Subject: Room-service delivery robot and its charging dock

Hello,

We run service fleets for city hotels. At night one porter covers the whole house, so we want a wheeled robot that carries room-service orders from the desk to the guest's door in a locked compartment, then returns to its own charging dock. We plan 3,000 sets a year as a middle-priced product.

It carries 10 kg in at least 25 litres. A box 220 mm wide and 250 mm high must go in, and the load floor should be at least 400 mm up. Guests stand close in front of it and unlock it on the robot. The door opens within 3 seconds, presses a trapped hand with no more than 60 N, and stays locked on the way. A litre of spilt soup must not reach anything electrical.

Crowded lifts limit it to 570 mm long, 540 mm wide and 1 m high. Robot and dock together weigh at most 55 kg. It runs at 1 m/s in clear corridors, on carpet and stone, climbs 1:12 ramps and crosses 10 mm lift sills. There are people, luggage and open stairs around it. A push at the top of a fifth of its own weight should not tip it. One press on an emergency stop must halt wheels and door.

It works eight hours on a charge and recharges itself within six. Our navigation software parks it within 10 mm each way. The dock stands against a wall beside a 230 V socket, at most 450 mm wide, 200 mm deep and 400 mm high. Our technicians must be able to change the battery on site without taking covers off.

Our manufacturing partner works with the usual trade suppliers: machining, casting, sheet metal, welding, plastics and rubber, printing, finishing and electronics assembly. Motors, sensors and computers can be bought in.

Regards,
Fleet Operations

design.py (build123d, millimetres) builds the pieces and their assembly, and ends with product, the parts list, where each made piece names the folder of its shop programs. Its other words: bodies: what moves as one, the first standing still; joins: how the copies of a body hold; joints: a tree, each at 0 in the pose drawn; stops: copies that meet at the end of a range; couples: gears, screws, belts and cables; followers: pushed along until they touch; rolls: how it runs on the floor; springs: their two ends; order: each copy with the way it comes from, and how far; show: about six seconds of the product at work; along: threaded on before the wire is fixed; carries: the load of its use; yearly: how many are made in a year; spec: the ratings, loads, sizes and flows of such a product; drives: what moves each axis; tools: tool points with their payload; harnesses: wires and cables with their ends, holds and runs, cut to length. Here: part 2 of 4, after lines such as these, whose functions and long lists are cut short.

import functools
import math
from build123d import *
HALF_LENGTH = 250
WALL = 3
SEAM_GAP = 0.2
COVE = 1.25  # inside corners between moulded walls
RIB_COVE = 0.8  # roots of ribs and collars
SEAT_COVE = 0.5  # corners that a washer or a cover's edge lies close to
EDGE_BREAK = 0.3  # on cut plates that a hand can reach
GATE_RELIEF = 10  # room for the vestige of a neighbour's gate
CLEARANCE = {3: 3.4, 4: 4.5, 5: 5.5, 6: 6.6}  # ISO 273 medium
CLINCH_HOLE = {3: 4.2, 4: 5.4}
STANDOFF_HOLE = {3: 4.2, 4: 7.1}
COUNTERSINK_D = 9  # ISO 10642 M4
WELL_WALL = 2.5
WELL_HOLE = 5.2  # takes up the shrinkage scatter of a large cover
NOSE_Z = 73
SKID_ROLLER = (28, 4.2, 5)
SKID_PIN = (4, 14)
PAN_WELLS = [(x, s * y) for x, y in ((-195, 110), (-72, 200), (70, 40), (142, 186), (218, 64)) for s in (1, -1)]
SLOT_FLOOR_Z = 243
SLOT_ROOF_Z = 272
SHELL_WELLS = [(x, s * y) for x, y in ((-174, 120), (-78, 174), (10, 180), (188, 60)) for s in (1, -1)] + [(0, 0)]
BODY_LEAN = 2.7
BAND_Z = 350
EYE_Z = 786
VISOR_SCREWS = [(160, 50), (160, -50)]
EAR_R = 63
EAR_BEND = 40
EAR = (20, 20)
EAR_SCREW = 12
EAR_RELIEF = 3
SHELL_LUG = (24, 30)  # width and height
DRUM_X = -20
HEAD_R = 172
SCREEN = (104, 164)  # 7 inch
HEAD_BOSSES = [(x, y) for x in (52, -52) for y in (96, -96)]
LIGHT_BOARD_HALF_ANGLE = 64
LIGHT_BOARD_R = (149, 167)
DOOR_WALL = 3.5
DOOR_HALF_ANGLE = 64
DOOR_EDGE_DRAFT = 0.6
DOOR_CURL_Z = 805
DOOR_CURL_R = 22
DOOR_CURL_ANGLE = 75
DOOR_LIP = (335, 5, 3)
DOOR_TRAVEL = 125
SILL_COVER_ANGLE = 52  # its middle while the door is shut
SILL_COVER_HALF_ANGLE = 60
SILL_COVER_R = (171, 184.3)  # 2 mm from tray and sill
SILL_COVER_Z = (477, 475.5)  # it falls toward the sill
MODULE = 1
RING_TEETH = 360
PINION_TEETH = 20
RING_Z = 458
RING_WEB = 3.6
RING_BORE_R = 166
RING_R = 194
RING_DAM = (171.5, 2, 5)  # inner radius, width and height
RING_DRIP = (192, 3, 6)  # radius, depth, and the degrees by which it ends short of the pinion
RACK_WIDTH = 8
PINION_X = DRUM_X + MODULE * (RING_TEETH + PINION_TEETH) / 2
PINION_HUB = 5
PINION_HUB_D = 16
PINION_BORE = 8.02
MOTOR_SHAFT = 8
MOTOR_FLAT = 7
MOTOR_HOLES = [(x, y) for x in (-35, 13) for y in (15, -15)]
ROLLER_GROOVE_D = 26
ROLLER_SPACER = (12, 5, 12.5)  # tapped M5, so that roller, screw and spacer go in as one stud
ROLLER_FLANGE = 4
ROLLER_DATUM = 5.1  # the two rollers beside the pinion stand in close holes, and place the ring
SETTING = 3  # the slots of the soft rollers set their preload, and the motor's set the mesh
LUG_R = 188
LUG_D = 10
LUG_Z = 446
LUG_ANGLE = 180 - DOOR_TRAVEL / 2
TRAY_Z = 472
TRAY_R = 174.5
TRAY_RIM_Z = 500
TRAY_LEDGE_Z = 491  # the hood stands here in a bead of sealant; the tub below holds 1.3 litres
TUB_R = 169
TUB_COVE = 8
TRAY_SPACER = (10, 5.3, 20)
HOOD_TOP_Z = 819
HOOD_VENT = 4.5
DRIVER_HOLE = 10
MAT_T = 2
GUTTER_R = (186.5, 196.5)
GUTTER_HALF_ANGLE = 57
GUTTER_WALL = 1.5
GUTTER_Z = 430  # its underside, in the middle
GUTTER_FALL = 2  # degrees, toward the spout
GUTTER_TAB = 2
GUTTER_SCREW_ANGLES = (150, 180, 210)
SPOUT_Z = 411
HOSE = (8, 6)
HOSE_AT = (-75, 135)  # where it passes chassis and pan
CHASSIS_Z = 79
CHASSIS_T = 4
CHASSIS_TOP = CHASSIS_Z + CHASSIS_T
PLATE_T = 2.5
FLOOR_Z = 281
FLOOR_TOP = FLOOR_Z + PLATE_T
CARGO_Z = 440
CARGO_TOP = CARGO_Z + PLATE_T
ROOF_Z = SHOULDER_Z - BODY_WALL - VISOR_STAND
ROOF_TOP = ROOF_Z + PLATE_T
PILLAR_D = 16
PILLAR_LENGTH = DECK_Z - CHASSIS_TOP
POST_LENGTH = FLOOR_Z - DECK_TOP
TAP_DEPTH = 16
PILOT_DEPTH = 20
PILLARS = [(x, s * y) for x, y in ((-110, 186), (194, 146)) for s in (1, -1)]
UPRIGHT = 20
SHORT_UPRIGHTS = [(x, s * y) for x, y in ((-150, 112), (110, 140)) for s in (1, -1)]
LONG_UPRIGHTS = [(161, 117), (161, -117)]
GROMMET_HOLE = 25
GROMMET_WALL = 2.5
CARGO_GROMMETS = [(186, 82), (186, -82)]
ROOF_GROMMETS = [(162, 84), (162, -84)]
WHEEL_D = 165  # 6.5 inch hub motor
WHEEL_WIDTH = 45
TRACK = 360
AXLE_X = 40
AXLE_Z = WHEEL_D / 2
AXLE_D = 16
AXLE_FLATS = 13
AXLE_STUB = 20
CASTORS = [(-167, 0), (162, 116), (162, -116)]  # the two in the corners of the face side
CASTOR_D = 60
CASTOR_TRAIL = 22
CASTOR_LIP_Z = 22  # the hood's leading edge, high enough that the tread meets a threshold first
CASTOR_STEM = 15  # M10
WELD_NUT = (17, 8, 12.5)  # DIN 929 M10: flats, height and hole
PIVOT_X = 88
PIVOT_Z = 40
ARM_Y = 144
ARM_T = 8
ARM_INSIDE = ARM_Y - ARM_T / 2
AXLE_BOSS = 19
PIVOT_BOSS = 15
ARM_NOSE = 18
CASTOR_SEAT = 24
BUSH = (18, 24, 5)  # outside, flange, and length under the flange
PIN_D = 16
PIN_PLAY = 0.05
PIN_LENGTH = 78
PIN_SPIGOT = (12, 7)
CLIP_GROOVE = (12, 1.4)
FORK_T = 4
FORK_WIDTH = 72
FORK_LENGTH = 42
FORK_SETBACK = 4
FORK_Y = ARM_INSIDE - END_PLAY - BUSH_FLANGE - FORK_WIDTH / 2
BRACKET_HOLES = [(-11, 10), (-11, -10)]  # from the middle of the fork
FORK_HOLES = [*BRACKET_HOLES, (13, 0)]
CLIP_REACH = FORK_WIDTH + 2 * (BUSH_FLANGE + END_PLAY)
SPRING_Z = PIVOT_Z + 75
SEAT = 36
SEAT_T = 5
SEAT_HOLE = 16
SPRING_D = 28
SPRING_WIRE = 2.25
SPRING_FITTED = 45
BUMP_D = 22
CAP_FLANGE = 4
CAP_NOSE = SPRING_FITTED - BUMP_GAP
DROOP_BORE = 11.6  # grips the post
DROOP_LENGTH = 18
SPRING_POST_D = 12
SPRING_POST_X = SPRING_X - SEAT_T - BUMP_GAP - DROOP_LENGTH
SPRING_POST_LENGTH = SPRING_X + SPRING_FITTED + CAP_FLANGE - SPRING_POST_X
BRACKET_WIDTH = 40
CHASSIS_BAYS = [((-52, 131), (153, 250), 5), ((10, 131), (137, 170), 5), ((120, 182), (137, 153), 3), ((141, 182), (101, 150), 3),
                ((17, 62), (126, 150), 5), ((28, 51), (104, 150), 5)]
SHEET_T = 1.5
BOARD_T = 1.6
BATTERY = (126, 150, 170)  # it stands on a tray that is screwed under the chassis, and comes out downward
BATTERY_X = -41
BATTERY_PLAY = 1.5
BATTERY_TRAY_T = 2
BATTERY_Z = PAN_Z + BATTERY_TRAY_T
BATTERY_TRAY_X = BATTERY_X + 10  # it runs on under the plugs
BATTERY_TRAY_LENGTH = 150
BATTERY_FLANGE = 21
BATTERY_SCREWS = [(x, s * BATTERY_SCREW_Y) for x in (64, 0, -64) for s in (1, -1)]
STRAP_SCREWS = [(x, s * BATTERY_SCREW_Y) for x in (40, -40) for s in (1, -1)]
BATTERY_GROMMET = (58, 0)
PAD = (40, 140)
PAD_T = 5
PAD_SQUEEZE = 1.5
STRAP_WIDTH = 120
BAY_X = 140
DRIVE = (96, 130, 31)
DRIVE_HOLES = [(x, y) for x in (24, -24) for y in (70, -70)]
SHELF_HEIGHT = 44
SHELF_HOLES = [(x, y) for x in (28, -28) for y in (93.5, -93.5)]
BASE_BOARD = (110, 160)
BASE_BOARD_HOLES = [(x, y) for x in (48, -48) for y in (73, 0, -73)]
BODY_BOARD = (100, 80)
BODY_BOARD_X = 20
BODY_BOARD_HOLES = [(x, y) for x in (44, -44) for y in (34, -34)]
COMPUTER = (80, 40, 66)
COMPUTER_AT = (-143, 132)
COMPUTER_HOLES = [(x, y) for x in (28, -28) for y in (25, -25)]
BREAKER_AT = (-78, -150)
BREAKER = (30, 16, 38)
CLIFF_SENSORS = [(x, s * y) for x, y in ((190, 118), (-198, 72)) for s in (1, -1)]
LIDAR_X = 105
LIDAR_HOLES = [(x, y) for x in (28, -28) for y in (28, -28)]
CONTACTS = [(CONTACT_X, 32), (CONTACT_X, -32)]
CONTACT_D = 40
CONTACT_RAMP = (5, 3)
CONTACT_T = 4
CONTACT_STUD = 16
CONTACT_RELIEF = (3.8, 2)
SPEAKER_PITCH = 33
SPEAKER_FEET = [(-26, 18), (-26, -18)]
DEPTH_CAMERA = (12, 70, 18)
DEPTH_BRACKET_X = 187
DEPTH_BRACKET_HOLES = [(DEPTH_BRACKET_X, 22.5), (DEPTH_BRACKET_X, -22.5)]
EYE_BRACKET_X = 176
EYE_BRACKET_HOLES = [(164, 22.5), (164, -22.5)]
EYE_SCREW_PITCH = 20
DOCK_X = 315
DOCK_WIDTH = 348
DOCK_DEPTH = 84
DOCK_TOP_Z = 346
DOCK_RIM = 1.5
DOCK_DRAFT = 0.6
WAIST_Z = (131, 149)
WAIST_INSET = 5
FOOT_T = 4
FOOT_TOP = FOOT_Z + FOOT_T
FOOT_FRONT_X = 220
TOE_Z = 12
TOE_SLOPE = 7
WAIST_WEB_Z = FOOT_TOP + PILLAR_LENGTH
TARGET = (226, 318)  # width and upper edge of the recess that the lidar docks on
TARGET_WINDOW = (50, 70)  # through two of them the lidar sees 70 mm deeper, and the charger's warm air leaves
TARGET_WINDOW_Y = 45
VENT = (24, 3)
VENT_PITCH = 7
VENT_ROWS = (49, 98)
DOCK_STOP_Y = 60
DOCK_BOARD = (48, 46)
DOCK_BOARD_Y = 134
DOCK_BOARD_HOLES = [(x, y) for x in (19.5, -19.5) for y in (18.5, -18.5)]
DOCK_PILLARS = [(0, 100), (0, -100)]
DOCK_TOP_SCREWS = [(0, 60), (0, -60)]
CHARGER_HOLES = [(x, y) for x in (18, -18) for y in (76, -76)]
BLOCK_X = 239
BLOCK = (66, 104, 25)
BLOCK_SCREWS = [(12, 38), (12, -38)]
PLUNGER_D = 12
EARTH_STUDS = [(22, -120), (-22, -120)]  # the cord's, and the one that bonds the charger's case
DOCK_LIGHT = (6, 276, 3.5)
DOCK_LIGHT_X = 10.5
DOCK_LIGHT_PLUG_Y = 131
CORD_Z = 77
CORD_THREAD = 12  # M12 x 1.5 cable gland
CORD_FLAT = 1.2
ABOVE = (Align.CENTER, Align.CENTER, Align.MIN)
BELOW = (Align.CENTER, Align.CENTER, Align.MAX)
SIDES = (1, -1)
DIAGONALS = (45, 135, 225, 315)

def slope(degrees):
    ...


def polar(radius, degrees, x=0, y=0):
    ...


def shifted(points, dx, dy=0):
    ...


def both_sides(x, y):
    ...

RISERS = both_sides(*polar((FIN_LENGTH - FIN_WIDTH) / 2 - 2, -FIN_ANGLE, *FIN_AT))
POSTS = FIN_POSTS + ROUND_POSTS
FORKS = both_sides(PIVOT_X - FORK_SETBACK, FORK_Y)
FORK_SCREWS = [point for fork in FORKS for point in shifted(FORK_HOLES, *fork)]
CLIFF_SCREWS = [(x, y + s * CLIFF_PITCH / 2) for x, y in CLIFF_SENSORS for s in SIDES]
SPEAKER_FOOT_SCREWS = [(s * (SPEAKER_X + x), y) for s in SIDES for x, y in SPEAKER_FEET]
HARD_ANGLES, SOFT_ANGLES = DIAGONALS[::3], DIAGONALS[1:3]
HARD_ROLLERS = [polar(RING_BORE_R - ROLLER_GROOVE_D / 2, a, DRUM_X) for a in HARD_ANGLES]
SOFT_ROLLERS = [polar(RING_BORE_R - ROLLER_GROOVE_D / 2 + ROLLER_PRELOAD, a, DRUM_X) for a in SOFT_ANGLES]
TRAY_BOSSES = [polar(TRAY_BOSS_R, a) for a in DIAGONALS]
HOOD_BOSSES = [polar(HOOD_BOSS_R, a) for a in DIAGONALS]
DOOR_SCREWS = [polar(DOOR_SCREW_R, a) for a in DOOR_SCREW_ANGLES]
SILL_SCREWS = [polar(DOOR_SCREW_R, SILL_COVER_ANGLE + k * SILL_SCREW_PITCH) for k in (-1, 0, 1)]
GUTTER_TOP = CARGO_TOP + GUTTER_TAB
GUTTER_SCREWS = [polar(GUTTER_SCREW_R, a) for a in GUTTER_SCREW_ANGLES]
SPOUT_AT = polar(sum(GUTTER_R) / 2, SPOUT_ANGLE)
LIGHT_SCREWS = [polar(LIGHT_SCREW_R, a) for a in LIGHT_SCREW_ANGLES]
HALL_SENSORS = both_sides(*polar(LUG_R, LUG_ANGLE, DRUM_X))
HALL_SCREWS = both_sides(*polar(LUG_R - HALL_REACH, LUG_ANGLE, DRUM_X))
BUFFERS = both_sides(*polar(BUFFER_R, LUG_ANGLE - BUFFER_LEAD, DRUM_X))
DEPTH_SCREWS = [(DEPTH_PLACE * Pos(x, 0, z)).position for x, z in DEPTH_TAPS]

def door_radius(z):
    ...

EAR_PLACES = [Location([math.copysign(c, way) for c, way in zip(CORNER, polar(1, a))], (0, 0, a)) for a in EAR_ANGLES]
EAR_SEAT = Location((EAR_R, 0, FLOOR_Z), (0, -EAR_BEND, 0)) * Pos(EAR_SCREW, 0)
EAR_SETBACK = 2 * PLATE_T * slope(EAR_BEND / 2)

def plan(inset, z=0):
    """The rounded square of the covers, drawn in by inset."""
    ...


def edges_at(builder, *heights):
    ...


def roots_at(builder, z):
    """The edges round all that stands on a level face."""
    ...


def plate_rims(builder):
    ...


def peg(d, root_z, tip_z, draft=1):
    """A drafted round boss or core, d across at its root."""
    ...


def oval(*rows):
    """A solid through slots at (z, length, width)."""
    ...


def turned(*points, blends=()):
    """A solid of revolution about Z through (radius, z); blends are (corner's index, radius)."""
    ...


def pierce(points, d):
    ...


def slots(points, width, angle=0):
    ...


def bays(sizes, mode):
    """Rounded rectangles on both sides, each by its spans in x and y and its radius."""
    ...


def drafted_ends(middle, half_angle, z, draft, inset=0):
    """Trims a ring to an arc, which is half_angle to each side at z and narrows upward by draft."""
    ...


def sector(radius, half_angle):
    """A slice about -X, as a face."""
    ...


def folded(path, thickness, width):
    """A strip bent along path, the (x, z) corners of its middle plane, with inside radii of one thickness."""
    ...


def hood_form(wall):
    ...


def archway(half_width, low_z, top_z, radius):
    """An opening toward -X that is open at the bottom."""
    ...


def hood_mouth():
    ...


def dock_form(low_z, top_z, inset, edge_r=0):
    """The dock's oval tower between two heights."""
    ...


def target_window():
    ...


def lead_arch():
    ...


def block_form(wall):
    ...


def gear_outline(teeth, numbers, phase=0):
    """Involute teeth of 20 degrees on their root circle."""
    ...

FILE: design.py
# Door and compartment


def door_section(wall):
    """The foot of the door's cone, and start, middle and end of its curl, as (radius, z)."""
    foot_z = RING_Z + RING_WEB + (0 if wall else WALL)
    centre = polar(-DOOR_CURL_R, BODY_LEAN, door_radius(DOOR_CURL_Z), DOOR_CURL_Z)
    return [(door_radius(foot_z) - wall, foot_z), *[polar(DOOR_CURL_R - wall, a, *centre) for a in (BODY_LEAN, 40, DOOR_CURL_ANGLE)]]


def make_door():
    outer, inner = door_section(0), door_section(DOOR_WALL)
    foot_z = RING_Z + RING_WEB
    with BuildPart() as door:
        with BuildSketch(Plane.YZ) as section:
            with BuildLine():
                Polyline(inner[1], inner[0], (RING_R, foot_z), (RING_R - 0.1, foot_z + WALL), outer[0], outer[1])
                ThreePointArc(*outer[1:])
                Line(outer[3], inner[3])
                ThreePointArc(*inner[1:])
            make_face()
            fillet(section.vertices().sort_by_distance((*outer[0], 0))[0], DOOR_WALL / 2)  # behind the sill
        revolve(axis=Axis.Z, revolution_arc=180)
        drafted_ends(180, DOOR_HALF_ANGLE, DOOR_CURL_Z, DOOR_EDGE_DRAFT)
        with Locations(*[(x, y, foot_z) for x, y in DOOR_SCREWS]):
            Cylinder(CLEARANCE[3] / 2, 3 * WALL, mode=Mode.SUBTRACT)
    return door.part


def make_door_lip():
    with BuildPart() as lip:
        Box(*DOOR_LIP, align=ABOVE)
    return lip.part


def door_lip_place():
    """Along the edge that leads as the door shuts."""
    length, width, thickness = DOOR_LIP
    outward, ahead = (Vector(polar(1, a - DOOR_HALF_ANGLE)) for a in (180, 90))
    low, high = (outward * (door_radius(z) - DOOR_WALL / 2) + ahead * (DOOR_CURL_Z - z) * slope(DOOR_EDGE_DRAFT) + Vector(0, 0, z)
                 for z in (DOOR_CURL_Z - length, DOOR_CURL_Z))
    edge = Plane((low + high) / 2, x_dir=high - low, z_dir=(high - low).cross(ahead + Vector(0, 0, slope(DOOR_EDGE_DRAFT))))
    return edge.location * Pos(0, width / 2, -thickness / 2)


def sill_section():
    """From the inner edge of the foot outward, up the outside and back underneath, as (radius, z)."""
    (inner, outer), (high_z, low_z), foot_z = SILL_COVER_R, SILL_COVER_Z, RING_Z + RING_WEB
    return [(outer - 2.2, foot_z), (RING_R, foot_z), (RING_R - WALL * slope(0.6), foot_z + WALL), (outer + 0.2, foot_z + WALL), (outer, low_z),
            (inner + 0.1, high_z), (inner, high_z - WELL_WALL), (outer - WELL_WALL, low_z - WELL_WALL)]


def make_sill_cover():
    """It follows the door on its ring, and fills the slot behind the sill while the door is open"""
    with BuildPart() as cover:
        add(turned(*sill_section(), blends=((3, COVE), (4, COVE + WELL_WALL), (7, COVE))), rotation=(0, 0, 180))
        drafted_ends(SILL_COVER_ANGLE, SILL_COVER_HALF_ANGLE, RING_Z, 1)
        with Locations(*[(x, y, RING_Z + RING_WEB) for x, y in SILL_SCREWS]):
            Cylinder(CLEARANCE[3] / 2, 3 * WALL, mode=Mode.SUBTRACT)
    return cover.part


def make_door_ring():
    root_r = MODULE * (RING_TEETH / 2 - 1.25)
    (dam_r, dam_width, dam_height), (drip_r, drip_depth, drip_end) = RING_DAM, RING_DRIP
    dam_top, rib_r = RING_WEB + dam_height, root_r - WELL_WALL
    dam = [(dam_r + dam_width, RING_WEB), (dam_r + dam_width - 0.1, dam_top), (dam_r + 0.1, dam_top), (dam_r, RING_WEB)]  # keeps spills off the track
    with BuildPart() as ring:
        extrude(gear_outline(RING_TEETH, range(-DOOR_TRAVEL - 5, 6)), amount=RACK_WIDTH, dir=(0, 0, -1))
        add(turned((0, -RACK_WIDTH), (rib_r, -RACK_WIDTH), (rib_r - RACK_WIDTH * slope(1), 0), (0, 0), blends=((2, COVE),)), mode=Mode.SUBTRACT)
        add(turned(*dam, (0, RING_WEB), (0, 0), (RING_R, 0), (RING_R - RING_WEB * slope(1), RING_WEB), blends=((0, RIB_COVE), (3, RIB_COVE))))
        Hole(RING_BORE_R)  # the rollers' track, milled true to the teeth
        # Wherever the pinion doesn't pass, the rack's rib is coved outside too, and a drip edge hangs over the gutter
        with BuildSketch(Plane.XZ.rotated((0, 0, drip_end))) as section:
            roots = [(root_r + RACK_WIDTH * slope(1), 0), (drip_r - 0.5, 0)]
            Polygon((root_r - 1, 1), (root_r - 1, -RACK_WIDTH), (root_r, -RACK_WIDTH), *roots, (drip_r - 0.4, -drip_depth), (drip_r + 0.6, -drip_depth),
                    (RING_R - 0.2, 0), (RING_R - 0.2, 1), align=None)
            fillet([section.vertices().sort_by_distance((*root, 0))[0] for root in roots], COVE)
        revolve(axis=Axis.Z, revolution_arc=360 - DOOR_TRAVEL - 2 * drip_end)
        with Locations(*DOOR_SCREWS, *SILL_SCREWS):
            add(peg(6.2, 0, -4.5))
            add(peg(2.3, RING_WEB, -4.5, 0.5), mode=Mode.SUBTRACT)
        with Locations(polar(LUG_R, LUG_ANGLE)):  # stop lug with the magnet's pocket
            add(peg(LUG_D + 0.2, 0, LUG_Z - RING_Z, 0.8))
            add(peg(6, RING_WEB, LUG_Z - RING_Z + 5), mode=Mode.SUBTRACT)
            with Locations((0, 0, LUG_Z - RING_Z)):
                Cylinder(3.1, 3, align=ABOVE, mode=Mode.SUBTRACT)
    return ring.part


def make_door_pinion():
    with BuildPart() as pinion:
        extrude(gear_outline(PINION_TEETH, range(PINION_TEETH), 180 / PINION_TEETH), amount=RACK_WIDTH, dir=(0, 0, 1))
        Cylinder(PINION_HUB_D / 2, PINION_HUB, align=BELOW)
        Hole(PINION_BORE / 2)
        add(peg(MOTOR_SHAFT + 1, -PINION_HUB, 1 - PINION_HUB, 45), mode=Mode.SUBTRACT)
        with Locations((PINION_HUB_D / 2, 0, -PINION_HUB / 2)):  # M3 for the set screw on the shaft's flat
            Cylinder(1.5, PINION_HUB_D, rotation=(0, 90, 0), mode=Mode.SUBTRACT)
    return pinion.part


def tray_form(wall):
    low_z, ledge_z, top_z = TRAY_Z + wall, TRAY_LEDGE_Z - WALL + wall, TRAY_RIM_Z + wall
    tub, rim = TUB_R - wall, TRAY_R - wall
    return turned((0, low_z), (tub, low_z), (tub + 0.4, ledge_z), (rim, ledge_z), (rim + 0.5, top_z), (0, top_z), blends=((1, TUB_COVE - wall),))


def make_cargo_tray():
    boss_z = CARGO_TOP + TRAY_SPACER[2]
    with BuildPart() as tray:
        add(tray_form(0))
        add(tray_form(WALL), mode=Mode.SUBTRACT)
        for radius in (50, 130):  # ring ribs
            add(turned((radius - 0.9, TRAY_Z), (radius - 0.7, TRAY_Z - 9), (radius + 0.7, TRAY_Z - 9), (radius + 0.9, TRAY_Z)))
        for angle in DIAGONALS[:2]:  # cross ribs
            add(oval((TRAY_Z - 8, 260, 1.4), (TRAY_Z, 260.4, 1.8)), rotation=(0, 0, angle))
        with Locations(*TRAY_BOSSES):  # blind, and screwed from below, so that the floor has no hole
            add(peg(10, TRAY_Z, boss_z, 0.6))
            add(peg(3.9, boss_z, TRAY_Z + 1, 0.55), mode=Mode.SUBTRACT)
    return tray.part


def make_cargo_mat():
    with BuildPart() as mat:
        Cylinder(TUB_R - TUB_COVE, MAT_T, align=ABOVE)
    return mat.part


def make_cargo_hood():
    with BuildPart() as hood:
        add(hood_form(0))
        add(hood_form(WALL), mode=Mode.SUBTRACT)
        add(hood_mouth(), mode=Mode.SUBTRACT)
        with Locations((0, 0, HOOD_TOP_Z)):
            Hole(HOOD_VENT / 2, 2 * WALL)
        with Locations(*HEAD_BOSSES):  # the head is unscrewed from inside the compartment
            add(peg(DRIVER_HOLE, HOOD_TOP_Z, HOOD_TOP_Z - WALL), mode=Mode.SUBTRACT)
        with Locations(*HOOD_BOSSES):
            add(peg(8.8, HOOD_TOP_Z - 1, ROOF_Z))
            add(peg(3.4, ROOF_Z, HOOD_TOP_Z - 0.8, 0.5), mode=Mode.SUBTRACT)
    return hood.part


def gutter_form(wall):
    """The trough under the ring's drip edge; with wall, its hollow."""
    inner, outer, low_z, top_z = GUTTER_R[0] + wall, GUTTER_R[1] - wall, SPOUT_Z, GUTTER_TOP + wall
    taper = (top_z - low_z) * slope(1)
    with BuildPart() as form:
        add(turned((inner + taper, low_z), (outer - taper, low_z), (outer, top_z), (inner, top_z)))
        drafted_ends(180, GUTTER_HALF_ANGLE, GUTTER_TOP, -1, wall)
        split(bisect_by=Plane((0, 0, GUTTER_Z + wall), z_dir=(0, slope(GUTTER_FALL), 1)))
        fillet([e for e in form.edges() if e.center().Z < top_z - 1], 1.5 * GUTTER_WALL - wall)
    return form.part


def spout_bore():
    return Pos(*SPOUT_AT) * peg(HOSE[1] - 1.5, GUTTER_Z, SPOUT_Z, 0.6)


def make_gutter():
    with BuildPart() as gutter:
        add(gutter_form(0))
        with BuildSketch(Plane.XY.offset(CARGO_TOP)):
            with Locations(*[Location(point, angle) * Pos(3, 0) for point, angle in zip(GUTTER_SCREWS, GUTTER_SCREW_ANGLES)]):
                RectangleRounded(20, 12, 2)
            pierce(GUTTER_SCREWS, CLEARANCE[3] + 0.4)
        extrude(amount=GUTTER_TAB)
        with Locations(SPOUT_AT):
            add(peg(HOSE[1] + 0.7, GUTTER_Z, SPOUT_Z, 0.6))
        add([gutter_form(GUTTER_WALL), spout_bore()], mode=Mode.SUBTRACT)
    return gutter.part


# Frame


def chassis_taps():
    """The chassis's tapped holes by thread."""
    return {3: CLIFF_SCREWS,
            4: PAN_WELLS + shifted(STRAP_SCREWS, BATTERY_X) + shifted(DRIVE_HOLES + SHELF_HOLES, BAY_X) + shifted(COMPUTER_HOLES, *COMPUTER_AT),
            5: shifted(BATTERY_SCREWS, BATTERY_TRAY_X)}


def chassis_blank():
    with BuildSketch() as blank:
        add(plan(7))
        bays(CHASSIS_BAYS, Mode.SUBTRACT)
        with Locations((BATTERY_X, 0)):  # keeps the battery from sliding
            RectangleRounded(BATTERY[0] + BATTERY_PLAY, BATTERY[1] + BATTERY_PLAY, 8, mode=Mode.SUBTRACT)
        with Locations(*CONTACTS):
            RectangleRounded(72, 28, 6, mode=Mode.SUBTRACT)
        with Locations(BREAKER_AT):  # keeps the main switch from turning
            RectangleRounded(BREAKER[0] + 3, BREAKER[1] + 3, 2, mode=Mode.SUBTRACT)
        with Locations(*shifted(CLIFF_SENSORS[:2], -6)):  # open toward the castors' bays
            SlotCenterToCenter(12, 12, mode=Mode.SUBTRACT)
        pierce(CLIFF_SENSORS[2:], 12)
        pierce(PILLARS, CLEARANCE[6])
        pierce(CASTORS[:1], WELD_NUT[2])
        pierce(FORK_SCREWS, CLEARANCE[5])
        pierce([BATTERY_GROMMET], GROMMET_HOLE)
        pierce([HOSE_AT], HOSE[0] + 2 * GROMMET_WALL)
    return blank.sketch


def make_chassis():
    with BuildPart() as chassis:
        with BuildSketch():
            add(chassis_blank())
            for thread, points in chassis_taps().items():
                pierce(points, thread)
        extrude(amount=CHASSIS_T)
    return chassis.part


def make_base_deck():
    with BuildPart() as deck:
        with BuildSketch():
            add(plan(14))
            with Locations((-HALF_LENGTH, 0)):  # the buttons pass as the shell is lowered
                RectangleRounded(170, 86, 10, mode=Mode.SUBTRACT)
            with Locations((HALF_LENGTH, 0)):
                RectangleRounded(100, 52, 10, mode=Mode.SUBTRACT)
            pierce(PILLARS + POSTS, CLEARANCE[6])
            pierce(SHELL_WELLS, CLINCH_HOLE[4])
            pierce(RISERS + [(LIDAR_X, 0)], GROMMET_HOLE)
            pierce(shifted(LIDAR_HOLES, LIDAR_X), CLEARANCE[3])
        extrude(amount=PLATE_T)
    return deck.part


def floor_plate():
    """The body floor without its ears."""
    with BuildSketch() as plate:
        add(plan(33))
        with Locations(*[place * Pos(EAR_R - EAR_SETBACK, 0) for place in EAR_PLACES]):
            Rectangle(2 * EAR[0], EAR[1] + EAR_RELIEF, align=(Align.MIN, Align.CENTER), mode=Mode.SUBTRACT)
            with Locations(*both_sides(EAR[0] - 2 * PLATE_T, (EAR[1] + EAR_RELIEF) / 2)):
                SlotOverall(2 * EAR[0], EAR_RELIEF, mode=Mode.SUBTRACT)
        pierce(POSTS + SHORT_UPRIGHTS, CLEARANCE[6])
        pierce(RISERS, GROMMET_HOLE)
        pierce(SPEAKER_FOOT_SCREWS, CLINCH_HOLE[4])
        pierce(shifted(BODY_BOARD_HOLES, BODY_BOARD_X), STANDOFF_HOLE[3])
    return plate.sketch


def ear_face(root=0):
    """An ear beyond its bend, about its screw hole, and longer at its root by so much."""
    with BuildSketch() as ear:
        with Locations((EAR[0] - EAR_SCREW, 0)):
            Rectangle(EAR[0] - EAR_SETBACK + root, EAR[1], align=(Align.MAX, Align.CENTER))
        fillet(ear.vertices().group_by(Axis.X)[-1], 4)
        Circle(WELL_HOLE / 2, mode=Mode.SUBTRACT)
    return ear.sketch


def make_body_floor():
    root_r = EAR_R - EAR_SETBACK
    with BuildPart() as ear:
        with BuildSketch(Plane.YZ.offset(root_r)):
            Rectangle(EAR[1], PLATE_T, align=(Align.CENTER, Align.MIN))
        revolve(axis=Axis((root_r, 0, 2 * PLATE_T), (0, -1, 0)), revolution_arc=EAR_BEND)
        extrude(Pos(0, 0, -FLOOR_Z) * EAR_SEAT * ear_face(), amount=PLATE_T)
    with BuildPart() as floor:
        extrude(floor_plate(), amount=PLATE_T)
        with Locations(*EAR_PLACES):
            add(ear.part)
    return floor.part


def make_cargo_deck():
    with BuildSketch() as gutter_way:
        add(sector(HALF_LENGTH, GUTTER_HALF_ANGLE + 0.5))
        Circle(GUTTER_R[0] - 0.5, mode=Mode.SUBTRACT)
    with BuildPart() as deck:
        with BuildSketch():
            add(plan(33))
            pierce(SHORT_UPRIGHTS + LONG_UPRIGHTS, CLEARANCE[6])
            pierce(CARGO_GROMMETS, GROMMET_HOLE)
            pierce(HARD_ROLLERS, ROLLER_DATUM)
            for roller, angle in zip(SOFT_ROLLERS, SOFT_ANGLES):  # these drop in clear of the ring, and slide out onto it
                with Locations(polar(-ROLLER_FLANGE / 2, angle, *roller)):
                    SlotCenterToCenter(SETTING + ROLLER_FLANGE, CLEARANCE[5], rotation=angle, mode=Mode.SUBTRACT)
            with Locations(*[place * Pos(EAR_R + 14, 0) for place in EAR_PLACES]):  # the shell's lugs pass
                RectangleRounded(40, SHELL_LUG[0] + 6, 5, mode=Mode.SUBTRACT)
            with Locations((DRUM_X, 0)):
                add(gutter_way.sketch, mode=Mode.SUBTRACT)
            pierce(shifted(TRAY_BOSSES, DRUM_X), CLEARANCE[5])
            pierce(BUFFERS, CLINCH_HOLE[4])
            pierce(HALL_SCREWS + shifted(GUTTER_SCREWS, DRUM_X), CLINCH_HOLE[3])
            pierce(HALL_SENSORS, 7.4)
            slots([(PINION_X, 0)], MODULE * (PINION_TEETH + 3))
            slots(shifted(MOTOR_HOLES, PINION_X), CLEARANCE[4])
        extrude(amount=PLATE_T)
    return deck.part


def top_plate_blank():
    with BuildSketch() as blank:
        with Locations((140, 0)):
            Rectangle(160, 2 * LONG_UPRIGHTS[0][1] + UPRIGHT + 6)
        add(plan(51), mode=Mode.INTERSECT)
        with Locations((DRUM_X, 0)):
            Circle(HEAD_R - 7)
        pierce(LONG_UPRIGHTS, CLEARANCE[6])
        pierce(ROOF_GROMMETS, GROMMET_HOLE)
        pierce(shifted(HOOD_BOSSES + HEAD_BOSSES, DRUM_X), WELL_HOLE)
        pierce(shifted(LIGHT_SCREWS, DRUM_X), CLINCH_HOLE[3])
        pierce(VISOR_SCREWS, STANDOFF_HOLE[4])
        pierce(DEPTH_BRACKET_HOLES + EYE_BRACKET_HOLES, CLINCH_HOLE[3])
    return blank.sketch


def make_top_plate():
    with BuildPart() as plate:
        extrude(top_plate_blank(), amount=PLATE_T)
        chamfer(plate_rims(plate), EDGE_BREAK)
    return plate.part


def end_tap():
    """An M6 hole with its pilot, down from z = 0."""
    return turned((0, 0), (3, 0), (3, -TAP_DEPTH), (2.5, -TAP_DEPTH), (2.5, 1.5 - PILOT_DEPTH), (0, -PILOT_DEPTH))


def tapped_rod(d, length):
    with BuildPart() as rod:
        Cylinder(d / 2, length, align=ABOVE)
        chamfer(rod.edges().filter_by(GeomType.CIRCLE), 0.5)
        with Locations(Pos(0, 0, length), Rot(180, 0, 0)):
            add(end_tap(), mode=Mode.SUBTRACT)
    return rod.part


def make_pillar():
    return tapped_rod(PILLAR_D, PILLAR_LENGTH)


def make_slot_post():
    return tapped_rod(PILLAR_D, POST_LENGTH)


def make_spring_post():
    return tapped_rod(SPRING_POST_D, SPRING_POST_LENGTH)


def upright_section():
    """20 x 20 profile with four slots of 6."""
    h = UPRIGHT / 2
    half = [(h, h - 1), (h, 3.1), (h - 2, 3.1), (h - 2, 5.5), (h - 3, 5.5), (h - 5, 3.5)]
    side = [(x, -y) for x, y in half] + half[::-1]
    return [(c * x - s * y, s * x + c * y) for c, s in ((1, 0), (0, 1), (-1, 0), (0, -1)) for x, y in side]


def upright(length):
    with BuildPart() as bar:
        with BuildSketch():
            Polygon(*upright_section(), align=None)
        extrude(amount=length)
        with Locations(Pos(0, 0, length), Rot(180, 0, 0)):
            add(end_tap(), mode=Mode.SUBTRACT)
    return bar.part


def make_short_upright():
    return upright(CARGO_Z - FLOOR_TOP)


def make_long_upright():
    return upright(ROOF_Z - CARGO_TOP)


# Suspension


def arm_blank():
    """The pivot is the origin, X points to the castor and Y is up."""
    axle_x, axle_z = AXLE_X - PIVOT_X, AXLE_Z - PIVOT_Z
    nose_x, nose_z = CASTORS[1][0] + CASTOR_SEAT / 2 - PIVOT_X, CHASSIS_Z - PIVOT_Z
    lug_x, lug_z = SEAT_T / 2 + 8, SPRING_Z + SEAT / 2 - PIVOT_Z
    bosses = [(axle_x - AXLE_BOSS, axle_z + AXLE_BOSS), (axle_x - AXLE_BOSS, axle_z - AXLE_BOSS), (axle_x + 10, axle_z - AXLE_BOSS),
              (-10, -PIVOT_BOSS), (PIVOT_BOSS, -PIVOT_BOSS), (PIVOT_BOSS, 10), (34, nose_z)]
    limbs = [(nose_x, nose_z + ARM_NOSE), (lug_x, nose_z + ARM_NOSE), (lug_x, lug_z), (-lug_x, lug_z), (-lug_x, axle_z + AXLE_BOSS)]
    with BuildSketch() as blank:
        Polygon(*bosses, (nose_x, nose_z), *limbs, align=None)
        for corners, radius in ((bosses, 14), (limbs, 6)):
            fillet([blank.vertices().sort_by_distance((*corner, 0))[0] for corner in corners], radius)
        with Locations((axle_x, axle_z)):
            add(axle_section(0.2), mode=Mode.SUBTRACT)
    return blank.sketch


def axle_section(play=0):
    with BuildSketch() as section:
        Circle((AXLE_D + play) / 2)
        Rectangle(2 * AXLE_D, AXLE_FLATS + play, mode=Mode.INTERSECT)
    return section.sketch


def make_swing_arm():
    with BuildPart() as arm:
        extrude(arm_blank(), amount=ARM_T)
        Hole(PIN_SPIGOT[0] / 2)
    return arm.part

def castor_seat_blank():
    """The castor's stem is the origin, and X points to the arm."""
    with BuildSketch() as blank:
        with Locations((-CASTOR_SEAT / 2, 0)):
            Rectangle(CASTOR_SEAT / 2 + ARM_INSIDE - CASTORS[1][1], CASTOR_SEAT, align=(Align.MIN, Align.CENTER))
        fillet(blank.vertices().group_by(Axis.X)[0], 6)
    return blank.sketch


def make_castor_seat():
    with BuildPart() as seat:
        extrude(castor_seat_blank(), amount=ARM_T)
        Hole(5)  # M10
    return seat.part


def make_spring_seat():
    """The spring's axis is the origin, and X points to the arm."""
    with BuildPart() as seat:
        with BuildSketch() as blank:
            with Locations((-SEAT / 2, 0)):
                Rectangle(SEAT / 2 + ARM_INSIDE - FORK_Y, SEAT, align=(Align.MIN, Align.CENTER))
            fillet(blank.vertices().group_by(Axis.X)[0], 10)
            Circle(SEAT_HOLE / 2, mode=Mode.SUBTRACT)
        extrude(amount=SEAT_T)
    return seat.part


FORK_DROP = CHASSIS_Z - PIVOT_Z
FORK_EAR = ((FORK_WIDTH - FORK_T) / 2, FORK_DROP + PIVOT_BOSS)
FORK_PATH = [(-FORK_EAR[0], FORK_EAR[1]), (-FORK_EAR[0], FORK_T / 2), (FORK_EAR[0], FORK_T / 2), FORK_EAR]
BRACKET_BACK = SPRING_POST_X - FORK_T / 2 - FORKS[0][0]
BRACKET_PATH = [(BRACKET_BACK, SPRING_Z - CHASSIS_TOP + 15), (BRACKET_BACK, FORK_T / 2), (-2, FORK_T / 2)]


def fork_blank():
    """Its web lies on z = 0, and Y points to the castor."""
    half, height = FORK_LENGTH / 2, FORK_EAR[1]
    with BuildPart() as fork:
        add(folded(FORK_PATH, FORK_T, FORK_LENGTH))
        with BuildSketch(Plane.YZ) as ear:
            Polygon((-half, 0), (half, 0), (half, height), (FORK_SETBACK - 12, height), (-half, 5 * FORK_T), align=None)
            fillet(ear.vertices().group_by(Axis.Y)[-1], 14)
        extrude(amount=FORK_WIDTH, both=True, mode=Mode.INTERSECT)
        with Locations(*[(y, x) for x, y in FORK_HOLES]):
            Hole(CLEARANCE[5] / 2)
    return fork.part


def make_pivot_fork():
    with BuildPart() as fork:
        add(fork_blank())
        with Locations((0, FORK_SETBACK, FORK_DROP)):  # reamed in line after bending
            Cylinder(BUSH[0] / 2, 2 * FORK_WIDTH, rotation=(0, 90, 0), mode=Mode.SUBTRACT)
    return fork.part


def make_spring_bracket():
    with BuildPart() as bracket:
        add(folded(BRACKET_PATH, FORK_T, BRACKET_WIDTH))
        fillet(bracket.edges().filter_by(Axis.X).group_by(Axis.Z)[-1], 10)
        with Locations(*BRACKET_HOLES):
            Hole(CLEARANCE[5] / 2)
        with Locations((BRACKET_BACK, 0, SPRING_Z - CHASSIS_TOP)):
            Cylinder(CLEARANCE[6] / 2, 2 * FORK_T, rotation=(0, 90, 0), mode=Mode.SUBTRACT)
    return bracket.part


def make_pivot_pin():
    """Its shoulder bears on the arm at z = 0."""
    (groove_d, groove_width), (spigot_d, spigot_length) = CLIP_GROOVE, PIN_SPIGOT
    with BuildPart() as pin:
        Cylinder((PIN_D - PIN_PLAY) / 2, PIN_LENGTH, align=BELOW)
        Cylinder((spigot_d - PIN_PLAY) / 2, spigot_length, align=ABOVE)
        chamfer(edges_at(pin, -PIN_LENGTH, spigot_length), 0.5)
        with BuildSketch(Plane.XZ):
            with Locations((groove_d / 2, -CLIP_REACH)):
                Rectangle(PIN_D, groove_width, align=(Align.MIN, Align.MAX))
        revolve(axis=Axis.Z, mode=Mode.SUBTRACT)
        with Locations((0, 0, spigot_length)):
            add(end_tap(), mode=Mode.SUBTRACT)
    return pin.part


def sleeve(outside, bore, length):
    with BuildPart() as ring:
        Cylinder(outside / 2, length, align=ABOVE)
        Hole(bore / 2)
    return ring.part


def make_roller_spacer():
    return sleeve(*ROLLER_SPACER)


def make_spring():
    return sleeve(SPRING_D, SPRING_D - 2 * SPRING_WIRE, SPRING_FITTED)


def make_spring_cap():
    with BuildPart() as cap:
        add(peg(SPRING_D + 3, 0, CAP_FLANGE))
        add(peg(BUMP_D, -CAP_NOSE, 0, -0.55))  # 55 Shore D; guides the spring and is the bump stop
        add(peg(SPRING_POST_D + 0.1, -CAP_NOSE, CAP_FLANGE, -0.55), mode=Mode.SUBTRACT)
    return cap.part


def make_droop_stop():
    return sleeve(BUMP_D, DROOP_BORE, DROOP_LENGTH)


# Brackets and boards

MID = SHEET_T / 2
SPEAKER_BRACKET_PATH = [(-35, MID), (-MID, MID), (-MID, BAND_Z - FLOOR_TOP + 25)]
EYE_BRACKET_PATH = [(EYE_BRACKET_X - 19, ROOF_Z - MID), (EYE_BRACKET_X + MID, ROOF_Z - MID), (EYE_BRACKET_X + MID, EYE_Z - 18)]
DEPTH_EAR = (DEPTH_CAMERA[1] / 2 + MID, 26)
DEPTH_BRACKET_PATH = [(-DEPTH_EAR[0], DEPTH_EAR[1]), (-DEPTH_EAR[0], MID), (DEPTH_EAR[0], MID), DEPTH_EAR]
SPINE_Z = (WAIST_WEB_Z + WALL + MID, DOCK_TOP_Z - WALL - MID)
SPINE_PATH = [(14, SPINE_Z[1]), (-34, SPINE_Z[1]), (-34, SPINE_Z[0]), (14, SPINE_Z[0])]


def hat_path(half_span, height, foot, mid=MID):
    return [(-half_span - foot, mid), (-half_span, mid), (-half_span, height + mid), (half_span, height + mid), (half_span, mid), (half_span + foot, mid)]


BATTERY_SIDE = BATTERY[1] / 2 + BATTERY_PLAY + BATTERY_TRAY_T / 2
BATTERY_TRAY_PATH = hat_path(BATTERY_SIDE, CHASSIS_Z - BATTERY_Z, BATTERY_FLANGE, BATTERY_TRAY_T / 2)
STRAP_PATH = hat_path(BATTERY_SIDE, BATTERY_Z + BATTERY[2] + PAD_T - PAD_SQUEEZE - CHASSIS_TOP, BATTERY_FLANGE)
SHELF_PATH = hat_path(BASE_BOARD[1] / 2 + 2, SHELF_HEIGHT, 18)


def make_battery_tray():
    """Its flanges lie on z = 0; it is fitted upside down."""
    with BuildPart() as tray:
        add(folded(BATTERY_TRAY_PATH, BATTERY_TRAY_T, BATTERY_TRAY_LENGTH))
        with Locations(*[(y, x) for x, y in BATTERY_SCREWS + shifted(STRAP_SCREWS, BATTERY_X - BATTERY_TRAY_X)]):  # four clear the tips of the strap's screws
            Hole(CLEARANCE[5] / 2)
    return tray.part


def make_battery_strap():
    with BuildPart() as strap:
        add(folded(STRAP_PATH, SHEET_T, STRAP_WIDTH))
        with Locations(*[(y, x) for x, y in STRAP_SCREWS]):
            Hole(2.5)
        with Locations(*[(y, -x) for x, y in shifted(BATTERY_SCREWS[2:], BATTERY_TRAY_X - BATTERY_X)]):  # clear the tips of the tray's screws
            Hole(3)
        with Locations((0, BATTERY_X)):  # under the base shell's middle screw
            Hole(6)
    return strap.part


def make_battery_pad():
    with BuildPart() as pad:
        Box(*PAD, PAD_T, align=ABOVE)
    return pad.part


def make_board_shelf():
    with BuildPart() as shelf:
        add(folded(SHELF_PATH, SHEET_T, BASE_BOARD[0]))
        with Locations(*[(y, x) for x, y in SHELF_HOLES]):
            Hole(2.5)
        with Locations(*[(y, x) for x, y in BASE_BOARD_HOLES]):
            Hole(STANDOFF_HOLE[3] / 2)
        with Locations(*[(y, BAY_X - x) for x, y in shifted(FORKS, *FORK_HOLES[-1])]):  # notches for the forks' screws
            Hole(6)
    return shelf.part


def make_speaker_bracket():
    with BuildPart() as bracket:
        add(folded(SPEAKER_BRACKET_PATH, SHEET_T, 52))
        with Locations(*SPEAKER_FEET):
            Hole(CLEARANCE[4] / 2)
        with Locations(Plane((0, 0, BAND_Z - FLOOR_TOP), x_dir=(0, 1, 0), z_dir=(1, 0, 0))):
            Hole(17)
            with GridLocations(SPEAKER_PITCH, SPEAKER_PITCH, 2, 2):
                Hole(CLINCH_HOLE[3] / 2)
    return bracket.part


def make_eye_bracket():
    with BuildPart() as bracket:
        add(folded(EYE_BRACKET_PATH, SHEET_T, 58))
        with Locations(*[(x, y, ROOF_Z) for x, y in EYE_BRACKET_HOLES]):
            Hole(CLEARANCE[3] / 2)
        with Locations(Plane((EYE_BRACKET_X, 0, EYE_Z), x_dir=(0, 1, 0), z_dir=(1, 0, 0))):
            with GridLocations(EYE_SCREW_PITCH, 0, 2, 1):
                Hole(CLEARANCE[3] / 2)
    return bracket.part


def make_depth_bracket():
    """A fork whose ears reach forward, along Y, and hold the depth camera tilted between them."""
    height = DEPTH_EAR[1]
    with BuildPart() as bracket:
        add(folded(DEPTH_BRACKET_PATH, SHEET_T, 64))
        with BuildSketch(Plane.YZ):
            Polygon((-8, 0), (8, 0), (8, 6), (17, 6), (30, 19), (23, height), (4, height), (-8, 14), align=None)
            pierce([(p.X - DEPTH_BRACKET_X, p.Z - ROOF_TOP) for p in DEPTH_SCREWS], CLEARANCE[3])
        extrude(amount=DEPTH_CAMERA[1], both=True, mode=Mode.INTERSECT)
        with Locations(*[(y, 0) for _, y in DEPTH_BRACKET_HOLES]):
            Hole(CLEARANCE[3] / 2)
    return bracket.part


def make_charge_contact():
    with BuildPart() as contact:
        r, (run, rise) = CONTACT_D / 2, CONTACT_RAMP
        add(turned((0, -CONTACT_T), (r - run, -CONTACT_T), (r, rise - CONTACT_T), (r, 0), (0, 0)))  # the dock's plunger rides down the ramp
        Cylinder(CONTACT_RELIEF[0] / 2, CONTACT_RELIEF[1], align=ABOVE)
        with Locations((0, 0, CONTACT_STUD)):
            Cylinder(2.5, CONTACT_STUD - CONTACT_RELIEF[1], align=BELOW)
        chamfer(edges_at(contact, CONTACT_STUD), 0.6)
    return contact.part


def bare_board(size, holes):
    with BuildPart() as board:
        with BuildSketch():
            RectangleRounded(*size, 3)
            pierce(holes, 3.2)
        extrude(amount=BOARD_T)
    return board.part


def make_base_board():
    return bare_board(BASE_BOARD, BASE_BOARD_HOLES)


def make_body_board():
    return bare_board(BODY_BOARD, BODY_BOARD_HOLES)


def make_dock_board():
    return bare_board(DOCK_BOARD, DOCK_BOARD_HOLES)


def make_light_board():
    with BuildPart() as board:
        with BuildSketch():
            add(sector(LIGHT_BOARD_R[1], LIGHT_BOARD_HALF_ANGLE))
            Circle(LIGHT_BOARD_R[0], mode=Mode.SUBTRACT)
            pierce(LIGHT_SCREWS, 3.2)
        extrude(amount=BOARD_T)
    return board.part


# Dock


def dock_foot_blank():
    with BuildSketch() as blank:
        SlotOverall(DOCK_WIDTH, DOCK_DEPTH, rotation=90)
        Rectangle(DOCK_X - FOOT_FRONT_X, DOCK_WIDTH, align=(Align.MAX, Align.CENTER))
        fillet(blank.vertices().group_by(Axis.X)[0], 25)
        with Locations((BLOCK_X - DOCK_X, 0)):
            RectangleRounded(BLOCK[0] + 2, BLOCK[1] + 2, 11)
        pierce(DOCK_PILLARS, CLEARANCE[6])
        pierce(shifted(DOCK_BOARD_HOLES, 0, DOCK_BOARD_Y), STANDOFF_HOLE[3])
        pierce(shifted(BLOCK_SCREWS, BLOCK_X - DOCK_X), CLEARANCE[4])
        pierce([(BLOCK_X - DOCK_X, BLOCK[1] / 2)], GATE_RELIEF)  # under the contact block's gate
    return blank.sketch


def make_dock_foot():
    with BuildPart() as foot:
        extrude(dock_foot_blank(), amount=FOOT_T)
        chamfer(plate_rims(foot), EDGE_BREAK)
        with Locations(*CHARGER_HOLES, *EARTH_STUDS):
            Hole(2)
    return foot.part


def skirt_plane(x, y, z, way):
    """Tangent to the skirt above a point of its foot; Z points outward, along way."""
    normal = Vector(*way, slope(DOCK_DRAFT))
    return Plane(Vector(x, y, z) - Vector(way) * (z - FOOT_TOP) * slope(DOCK_DRAFT), x_dir=(-way[1], way[0], 0), z_dir=normal)


TOE_TOP = Plane((FOOT_FRONT_X - DOCK_X, 0, TOE_Z), z_dir=(-slope(TOE_SLOPE), 0, 1))
CORD_SEAT = skirt_plane(0, -DOCK_WIDTH / 2, CORD_Z, (0, -1)).offset(-CORD_FLAT)
DOCK_STOPS = [skirt_plane(-DOCK_DEPTH / 2, s * DOCK_STOP_Y, NOSE_Z, (-1, 0)) for s in SIDES]


def toe_form(wall):
    """The wedge in which the skirt runs out over the foot."""
    front_x, back_x = FOOT_FRONT_X - DOCK_X, -8
    with BuildPart() as form:
        for z in (FOOT_TOP - wall, FOOT_TOP + 20):
            inset = wall + (z - FOOT_TOP) * slope(2)
            with BuildSketch(Plane.XY.offset(z)) as outline:
                with Locations(((front_x + back_x) / 2, 0)):
                    Rectangle(back_x - front_x - 2 * inset, DOCK_WIDTH - 3 - 2 * inset)
                fillet(outline.vertices().group_by(Axis.X)[0], 25 - inset)
        loft(ruled=True)
        split(bisect_by=TOE_TOP.offset(-wall), keep=Keep.BOTTOM)
        if wall:
            fillet(form.faces().sort_by(Axis.Z)[-1].edges().sort_by(Axis.X)[:-1], RIB_COVE)
    return form.part


def block_way():
    """The gap in the toe for the contact block."""
    return Pos(-DOCK_DEPTH / 2 - 0.5, 0) * archway(BLOCK[1] / 2 + 1, FOOT_TOP - 1, FOOT_TOP + BLOCK[2], 5)


def skirt_room():
    with BuildPart() as room:
        add(dock_form(FOOT_TOP - 1, WAIST_Z[0] - WALL, WALL, 1))
        split(bisect_by=CORD_SEAT.offset(-WALL), keep=Keep.BOTTOM)  # a flat for the gland's nut
        add(dock_form(WAIST_Z[0] - 2 * WALL, WAIST_Z[0] + WALL, WAIST_INSET + 2 * WALL))
        add(toe_form(WALL))
    return room.part


def make_dock_skirt():
    with BuildPart() as skirt:
        add(dock_form(FOOT_TOP, WAIST_Z[0], 0, 3.5))
        add(dock_form(WAIST_Z[0] - 1, WAIST_Z[0] + WALL, WAIST_INSET + WALL + 0.7))  # spigot for the waist
        fillet(roots_at(skirt, WAIST_Z[0]), SEAT_COVE)
        add(toe_form(0))
        fillet(skirt.faces().filter_by(TOE_TOP).edges().sort_by_distance((0, 0, TOE_Z))[:3], SEAT_COVE)
        add(skirt_room(), mode=Mode.SUBTRACT)
        add(block_way(), mode=Mode.SUBTRACT)
        add(lead_arch(), mode=Mode.SUBTRACT)
        with Locations(CORD_SEAT):
            add(peg(19, 0, 3, -5), mode=Mode.SUBTRACT)
            add(peg(CORD_THREAD + 0.5, 0, -WALL - 1, 2), mode=Mode.SUBTRACT)
        with BuildSketch(Plane.YZ):  # air inlets, behind the robot
            with Locations(*[(0, z) for z in VENT_ROWS]):
                with GridLocations(VENT_PITCH, 0, 23, 1):
                    SlotOverall(*VENT, rotation=90)
        extrude(amount=-DOCK_DEPTH, mode=Mode.SUBTRACT)
    return skirt.part


def waist_room():
    return dock_form(WAIST_Z[0] - 1, WAIST_WEB_Z, WAIST_INSET + WALL, 1)


def make_dock_waist():
    with BuildPart() as waist:
        add(dock_form(WAIST_Z[0], WAIST_WEB_Z + WALL, WAIST_INSET, 2))
        add(waist_room(), mode=Mode.SUBTRACT)
        with Locations(*[(x, y, WAIST_WEB_Z) for x, y in DOCK_PILLARS]):
            Hole(CLEARANCE[6] / 2)
        with Locations((DOCK_LIGHT_X, DOCK_LIGHT_PLUG_Y, WAIST_WEB_Z)):  # for the light's lead
            Hole(6)
        with BuildSketch(Plane.XY.offset(WAIST_WEB_Z)):  # the charger's warm air rises into the hood
            with Locations(*both_sides(2, TARGET_WINDOW_Y)):
                with GridLocations(VENT[0] + 4, VENT_PITCH, 2, 10):
                    SlotOverall(*VENT)
        extrude(amount=WALL, mode=Mode.SUBTRACT)
    return waist.part


def dock_hood_room():
    return dock_form(WAIST_Z[1] - 1, DOCK_TOP_Z - WALL, WALL, 3)


def make_dock_hood():
    with BuildPart() as hood:
        add(dock_form(WAIST_Z[1], DOCK_TOP_Z + DOCK_RIM, 0, 6))
        add(oval(*[(DOCK_TOP_Z + k, DOCK_WIDTH - 22 + 2 * k, DOCK_DEPTH - 22 + 2 * k) for k in (0, 2)]), rotation=(0, 0, 90), mode=Mode.SUBTRACT)  # sunk top
        add(dock_hood_room(), mode=Mode.SUBTRACT)
        add(target_window(), mode=Mode.SUBTRACT)
        with Locations(*[(x, y, DOCK_TOP_Z) for x, y in DOCK_TOP_SCREWS]):
            CounterSinkHole(CLEARANCE[4] / 2, COUNTERSINK_D / 2, 2 * WALL, 90)
        with BuildSketch(Plane.XY.offset(DOCK_TOP_Z)):
            with Locations((DOCK_LIGHT_X, 0)):
                RectangleRounded(DOCK_LIGHT[0] + 1, DOCK_LIGHT[1] + 1.5, 3)
        extrude(amount=-WALL, mode=Mode.SUBTRACT)
    return hood.part


def make_dock_target():
    with BuildPart() as target:
        add(folded(SPINE_PATH, SHEET_T, TARGET[0] + 24))
        for points, z, d in ((DOCK_PILLARS, SPINE_Z[0], CLEARANCE[6]), (DOCK_TOP_SCREWS, SPINE_Z[1], CLINCH_HOLE[4]),
                             ([(0, 0)], SPINE_Z[0], GATE_RELIEF)):  # the last lies over the waist's sprue
            with Locations(*[(x, y, z) for x, y in points]):
                Cylinder(d / 2, 2 * SHEET_T, mode=Mode.SUBTRACT)
        with Locations(*[(SPINE_PATH[1][0], s * TARGET_WINDOW_Y, (SLOT_FLOOR_Z + SLOT_ROOF_Z) / 2) for s in SIDES]):
            Box(2 * SHEET_T, *TARGET_WINDOW, mode=Mode.SUBTRACT)
        with Locations(*[(-9, s * TARGET_WINDOW_Y, SPINE_Z[0]) for s in SIDES]):  # over the waist's vents
            Box(VENT[0] + 8, 10 * VENT_PITCH, 2 * SHEET_T, mode=Mode.SUBTRACT)
    return target.part


def make_contact_block():
    top_z = FOOT_TOP + BLOCK[2]
    with BuildPart() as block:
        add(block_form(0))
        add(block_form(WALL), mode=Mode.SUBTRACT)
        add(lead_arch(), rotation=(0, 0, 180), mode=Mode.SUBTRACT)
        with Locations(*BLOCK_SCREWS):
            add(peg(8.8, top_z - 1, FOOT_TOP, 0.6))
            add(peg(3.4, FOOT_TOP, top_z - WALL, 0.5), mode=Mode.SUBTRACT)
        with Locations(*[(x - BLOCK_X, y, top_z) for x, y in CONTACTS]):
            Cylinder(PLUNGER_D / 2 + SEAM_GAP, 3 * WALL, mode=Mode.SUBTRACT)
    return block.part


# Bought units

HUB_GAP = TRACK / 2 - WHEEL_WIDTH / 2 - ARM_Y - ARM_T / 2


def make_hub_stator():
    """Axle and stator; the shoulder bears on the arm at z = 0."""
    with BuildPart() as stator:
        extrude(axle_section(), amount=-AXLE_STUB)
        add(turned((0, 0), (11, 0), (11, HUB_GAP + 8), (54, HUB_GAP + 8), (54, HUB_GAP + 34), (11, HUB_GAP + 34), (11, HUB_GAP + 40), (0, HUB_GAP + 40)))
    return stator.part


def make_hub_wheel():
    """Rotor, covers and tyre."""
    inner, outer, r = HUB_GAP, HUB_GAP + WHEEL_WIDTH, WHEEL_D / 2
    with BuildPart() as wheel:
        add(turned((11.05, inner + 2), (60, inner + 2), (62, inner), (r, inner), (r, outer), (62, outer), (60, outer - 2), (0, outer - 2),
                   (0, inner + 40.1), (11.05, inner + 40.1), (11.05, inner + 34.1), (54.5, inner + 34.1), (54.5, inner + 7.9), (11.05, inner + 7.9),
                   blends=((3, 10), (4, 10))))
        with BuildSketch(Plane.XZ):  # tread grooves
            with Locations((r, inner + 16), (r, outer - 16)):
                Rectangle(4, 2.5)
        revolve(axis=Axis.Z, mode=Mode.SUBTRACT)
    return wheel.part


def make_castor_mount():
    with BuildPart() as mount:
        with BuildSketch():
            RegularPolygon(9.5, 6, major_radius=False)
        extrude(amount=-4)
        with Locations((0, 0, -4)):
            Cylinder(14, 5, align=BELOW)  # ball race
        Cylinder(5, CASTOR_STEM, align=ABOVE)
        Cylinder(4, 36, align=BELOW)
    return mount.part


CASTOR_AXLE = Location((-CASTOR_TRAIL, 0, CASTOR_D / 2 - CHASSIS_Z), (90, 0, 0))


def make_castor_hood():
    with BuildPart() as hood:
        with BuildSketch(Plane(CASTOR_AXLE)):
            Circle(CASTOR_D / 2 + 3)
            Rectangle(3 * CASTOR_D, 3 * CASTOR_D, rotation=-35, align=(Align.CENTER, Align.MAX), mode=Mode.SUBTRACT)
            with Locations((0, CASTOR_LIP_Z - CASTOR_D / 2)):
                Rectangle(3 * CASTOR_D, CASTOR_D, align=(Align.CENTER, Align.MAX), mode=Mode.SUBTRACT)
        extrude(amount=26.5, both=True)
        with Locations((0, 0, -9.1)):
            Cylinder(10, 30, align=BELOW)
        with Locations(CASTOR_AXLE):
            Cylinder(18, 17)
            with Locations((0, 0, 18), (0, 0, -18)):
                Cylinder(CASTOR_D / 2 + 1, 19, mode=Mode.SUBTRACT)
            Cylinder(3.05, 20, mode=Mode.SUBTRACT)
        Cylinder(4.05, 36.2, align=BELOW, mode=Mode.SUBTRACT)
    return hood.part


def make_castor_wheels():
    r = CASTOR_D / 2
    with BuildPart() as wheels:
        with Locations(CASTOR_AXLE, CASTOR_AXLE * Rot(180, 0, 0)):
            add(turned((0, 0), (3, 0), (3, 8.7), (r, 8.7), (r, 27), (22, 27), (21, 25.5), (8, 25.5), (7, 27), (0, 27), blends=((3, 2.5), (4, 2.5))))
    return wheels.part


def make_door_motor():
    """Worm gearmotor 58 x 40 with an encoder on its tail; its mounting face is z = 0."""
    with BuildPart() as motor:
        with BuildSketch():
            with Locations((-11, 0)):
                RectangleRounded(58, 40, 3)
        extrude(amount=-33)
        with Locations((-70, 0, -16.5)):
            Cylinder(15.75, 60, rotation=(0, 90, 0))
        Cylinder(6.5, 1, align=ABOVE)
        Cylinder(MOTOR_SHAFT / 2 + 0.05, 60.2, mode=Mode.SUBTRACT)
        with Locations(*MOTOR_HOLES):
            Cylinder(2, 6, align=BELOW, mode=Mode.SUBTRACT)
    return motor.part


def make_door_motor_shaft():
    with BuildPart() as shaft:
        with BuildSketch():
            Circle(MOTOR_SHAFT / 2)
            with Locations((MOTOR_FLAT, 0)):
                Rectangle(MOTOR_SHAFT, MOTOR_SHAFT, mode=Mode.SUBTRACT)
        extrude(amount=15)
        with Locations((0, 0, 3)):
            Cylinder(MOTOR_SHAFT / 2, 33, align=BELOW)
    return shaft.part


def make_roller_race():
    with BuildPart() as race:
        add(turned((2.5, -2), (4.25, -2), (4.25, 1.5), (5.5, 1.5), (5.5, 4.5), (4.25, 4.5), (4.25, 6), (2.5, 6)))
    return race.part


def make_roller_tyre():
    """The groove's flanks open toward the rim, and lead the ring in."""
    r = ROLLER_GROOVE_D / 2
    rim = r + ROLLER_FLANGE
    with BuildPart() as tyre:
        add(turned((4.3, 0.3), (8, 0.3), (8, -1.5), (rim, -1.5), (rim, 0.2), (r + 2, 0.95), (r, 0.95), (r, 4.85), (r + 2, 4.85), (rim, 5.6), (rim, 7.3),
                   (8, 7.3), (8, 5.7), (4.3, 5.7), (4.3, 4.55), (5.55, 4.55), (5.55, 1.45), (4.3, 1.45)))
    return tyre.part


def make_skid_roller():
    with BuildPart() as roller:
        Cylinder(SKID_ROLLER[0] / 2, SKID_ROLLER[2])
        fillet(roller.edges().filter_by(GeomType.CIRCLE), 1.5)
        Hole(SKID_ROLLER[1] / 2)
    return roller.part


def make_skid_pin():
    with BuildPart() as pin:
        Cylinder(SKID_PIN[0] / 2, SKID_PIN[1], align=ABOVE)
        chamfer(pin.edges().filter_by(GeomType.CIRCLE), 0.4)
    return pin.part


def socket(at, out, width, height, depth):
    """Sinks the mouth of a socket into a unit, round its row of contacts."""
    across = (1, 0, 0) if out[1] else (0, 1, 0)
    with Locations(Plane(at, x_dir=across, z_dir=out)):
        Box(width, height, depth, align=BELOW, mode=Mode.SUBTRACT)
        with Locations((0, 0, -1)):
            Box(width - 3, height / 5, depth - 1, align=BELOW)


def case(length, width, height, radius):
    with BuildPart() as box:
        with BuildSketch():
            RectangleRounded(length, width, radius)
        extrude(amount=height)
    return box.part


# Sockets of the units: plug, mouth, the way out, and the mouth's width, height and depth
UP, DOWN, FORE, AFT, LEFT, RIGHT = (0, 0, 1), (0, 0, -1), (1, 0, 0), (-1, 0, 0), (0, 1, 0), (0, -1, 0)
BATTERY_SOCKETS = {"power": ("XT60", (BATTERY[0] / 2, -12, 13), FORE, 16, 8.6, 8),
                   "data": ("JST PH 4", (BATTERY[0] / 2, 16, 13), FORE, 10.2, 4.9, 4.5)}
DRIVE_SOCKETS = {"left phases": ("MR30", (-DRIVE[0] / 2, 46, 20), AFT, 12.1, 5.9, 6),
                 "right phases": ("MR30", (-DRIVE[0] / 2, -46, 20), AFT, 12.1, 5.9, 6),
                 "left encoder": ("JST PH 8", (-DRIVE[0] / 2, 22, 20), AFT, 18.2, 4.9, 4.5),
                 "right encoder": ("JST PH 8", (-DRIVE[0] / 2, -22, 20), AFT, 18.2, 4.9, 4.5),
                 "power": ("XT60", (DRIVE[0] / 2, -52, 20), FORE, 16, 8.6, 8),
                 "bus": ("JST PH 4", (DRIVE[0] / 2, 54, 20), FORE, 10.2, 4.9, 4.5)}
COMPUTER_SOCKETS = {"supply": ("JST XH 4", (-4, -8, COMPUTER[2]), UP, 12.7, 6.1, 5),
                    "lidar": ("JST GH 4", (-24, -8, COMPUTER[2]), UP, 6.7, 4.6, 3),
                    "network": ("RJ45", (28, 4, COMPUTER[2]), UP, 13.9, 13.4, 13)}
SCREEN_SOCKETS = {"network": ("RJ45", (SCREEN[0] / 2, 8, 8), FORE, 13.9, 13.4, 13),
                  "supply": ("JST PH 6", (SCREEN[0] / 2, 60, 6), FORE, 14.2, 4.9, 4.5),
                  "eye": ("JST GH 4", (SCREEN[0] / 2, 38, 6), FORE, 6.7, 4.6, 3),
                  "depth": ("JST GH 4", (SCREEN[0] / 2, -20, 5), FORE, 6.7, 4.6, 3)}
LIDAR_SOCKET = ("JST GH 4", (0, 0, 0), DOWN, 6.7, 4.6, 3)
CLIFF_SOCKET = ("JST PH 3", (0, 0, 12), UP, 8.2, 4.9, 4.5)
SONAR_SOCKET = ("JST PH 4", (8, 0, 0), FORE, 10.2, 4.9, 4.5)
DEPTH_SOCKET = ("JST GH 4", (-DEPTH_CAMERA[0], 0, -5), AFT, 6.7, 4.6, 3)
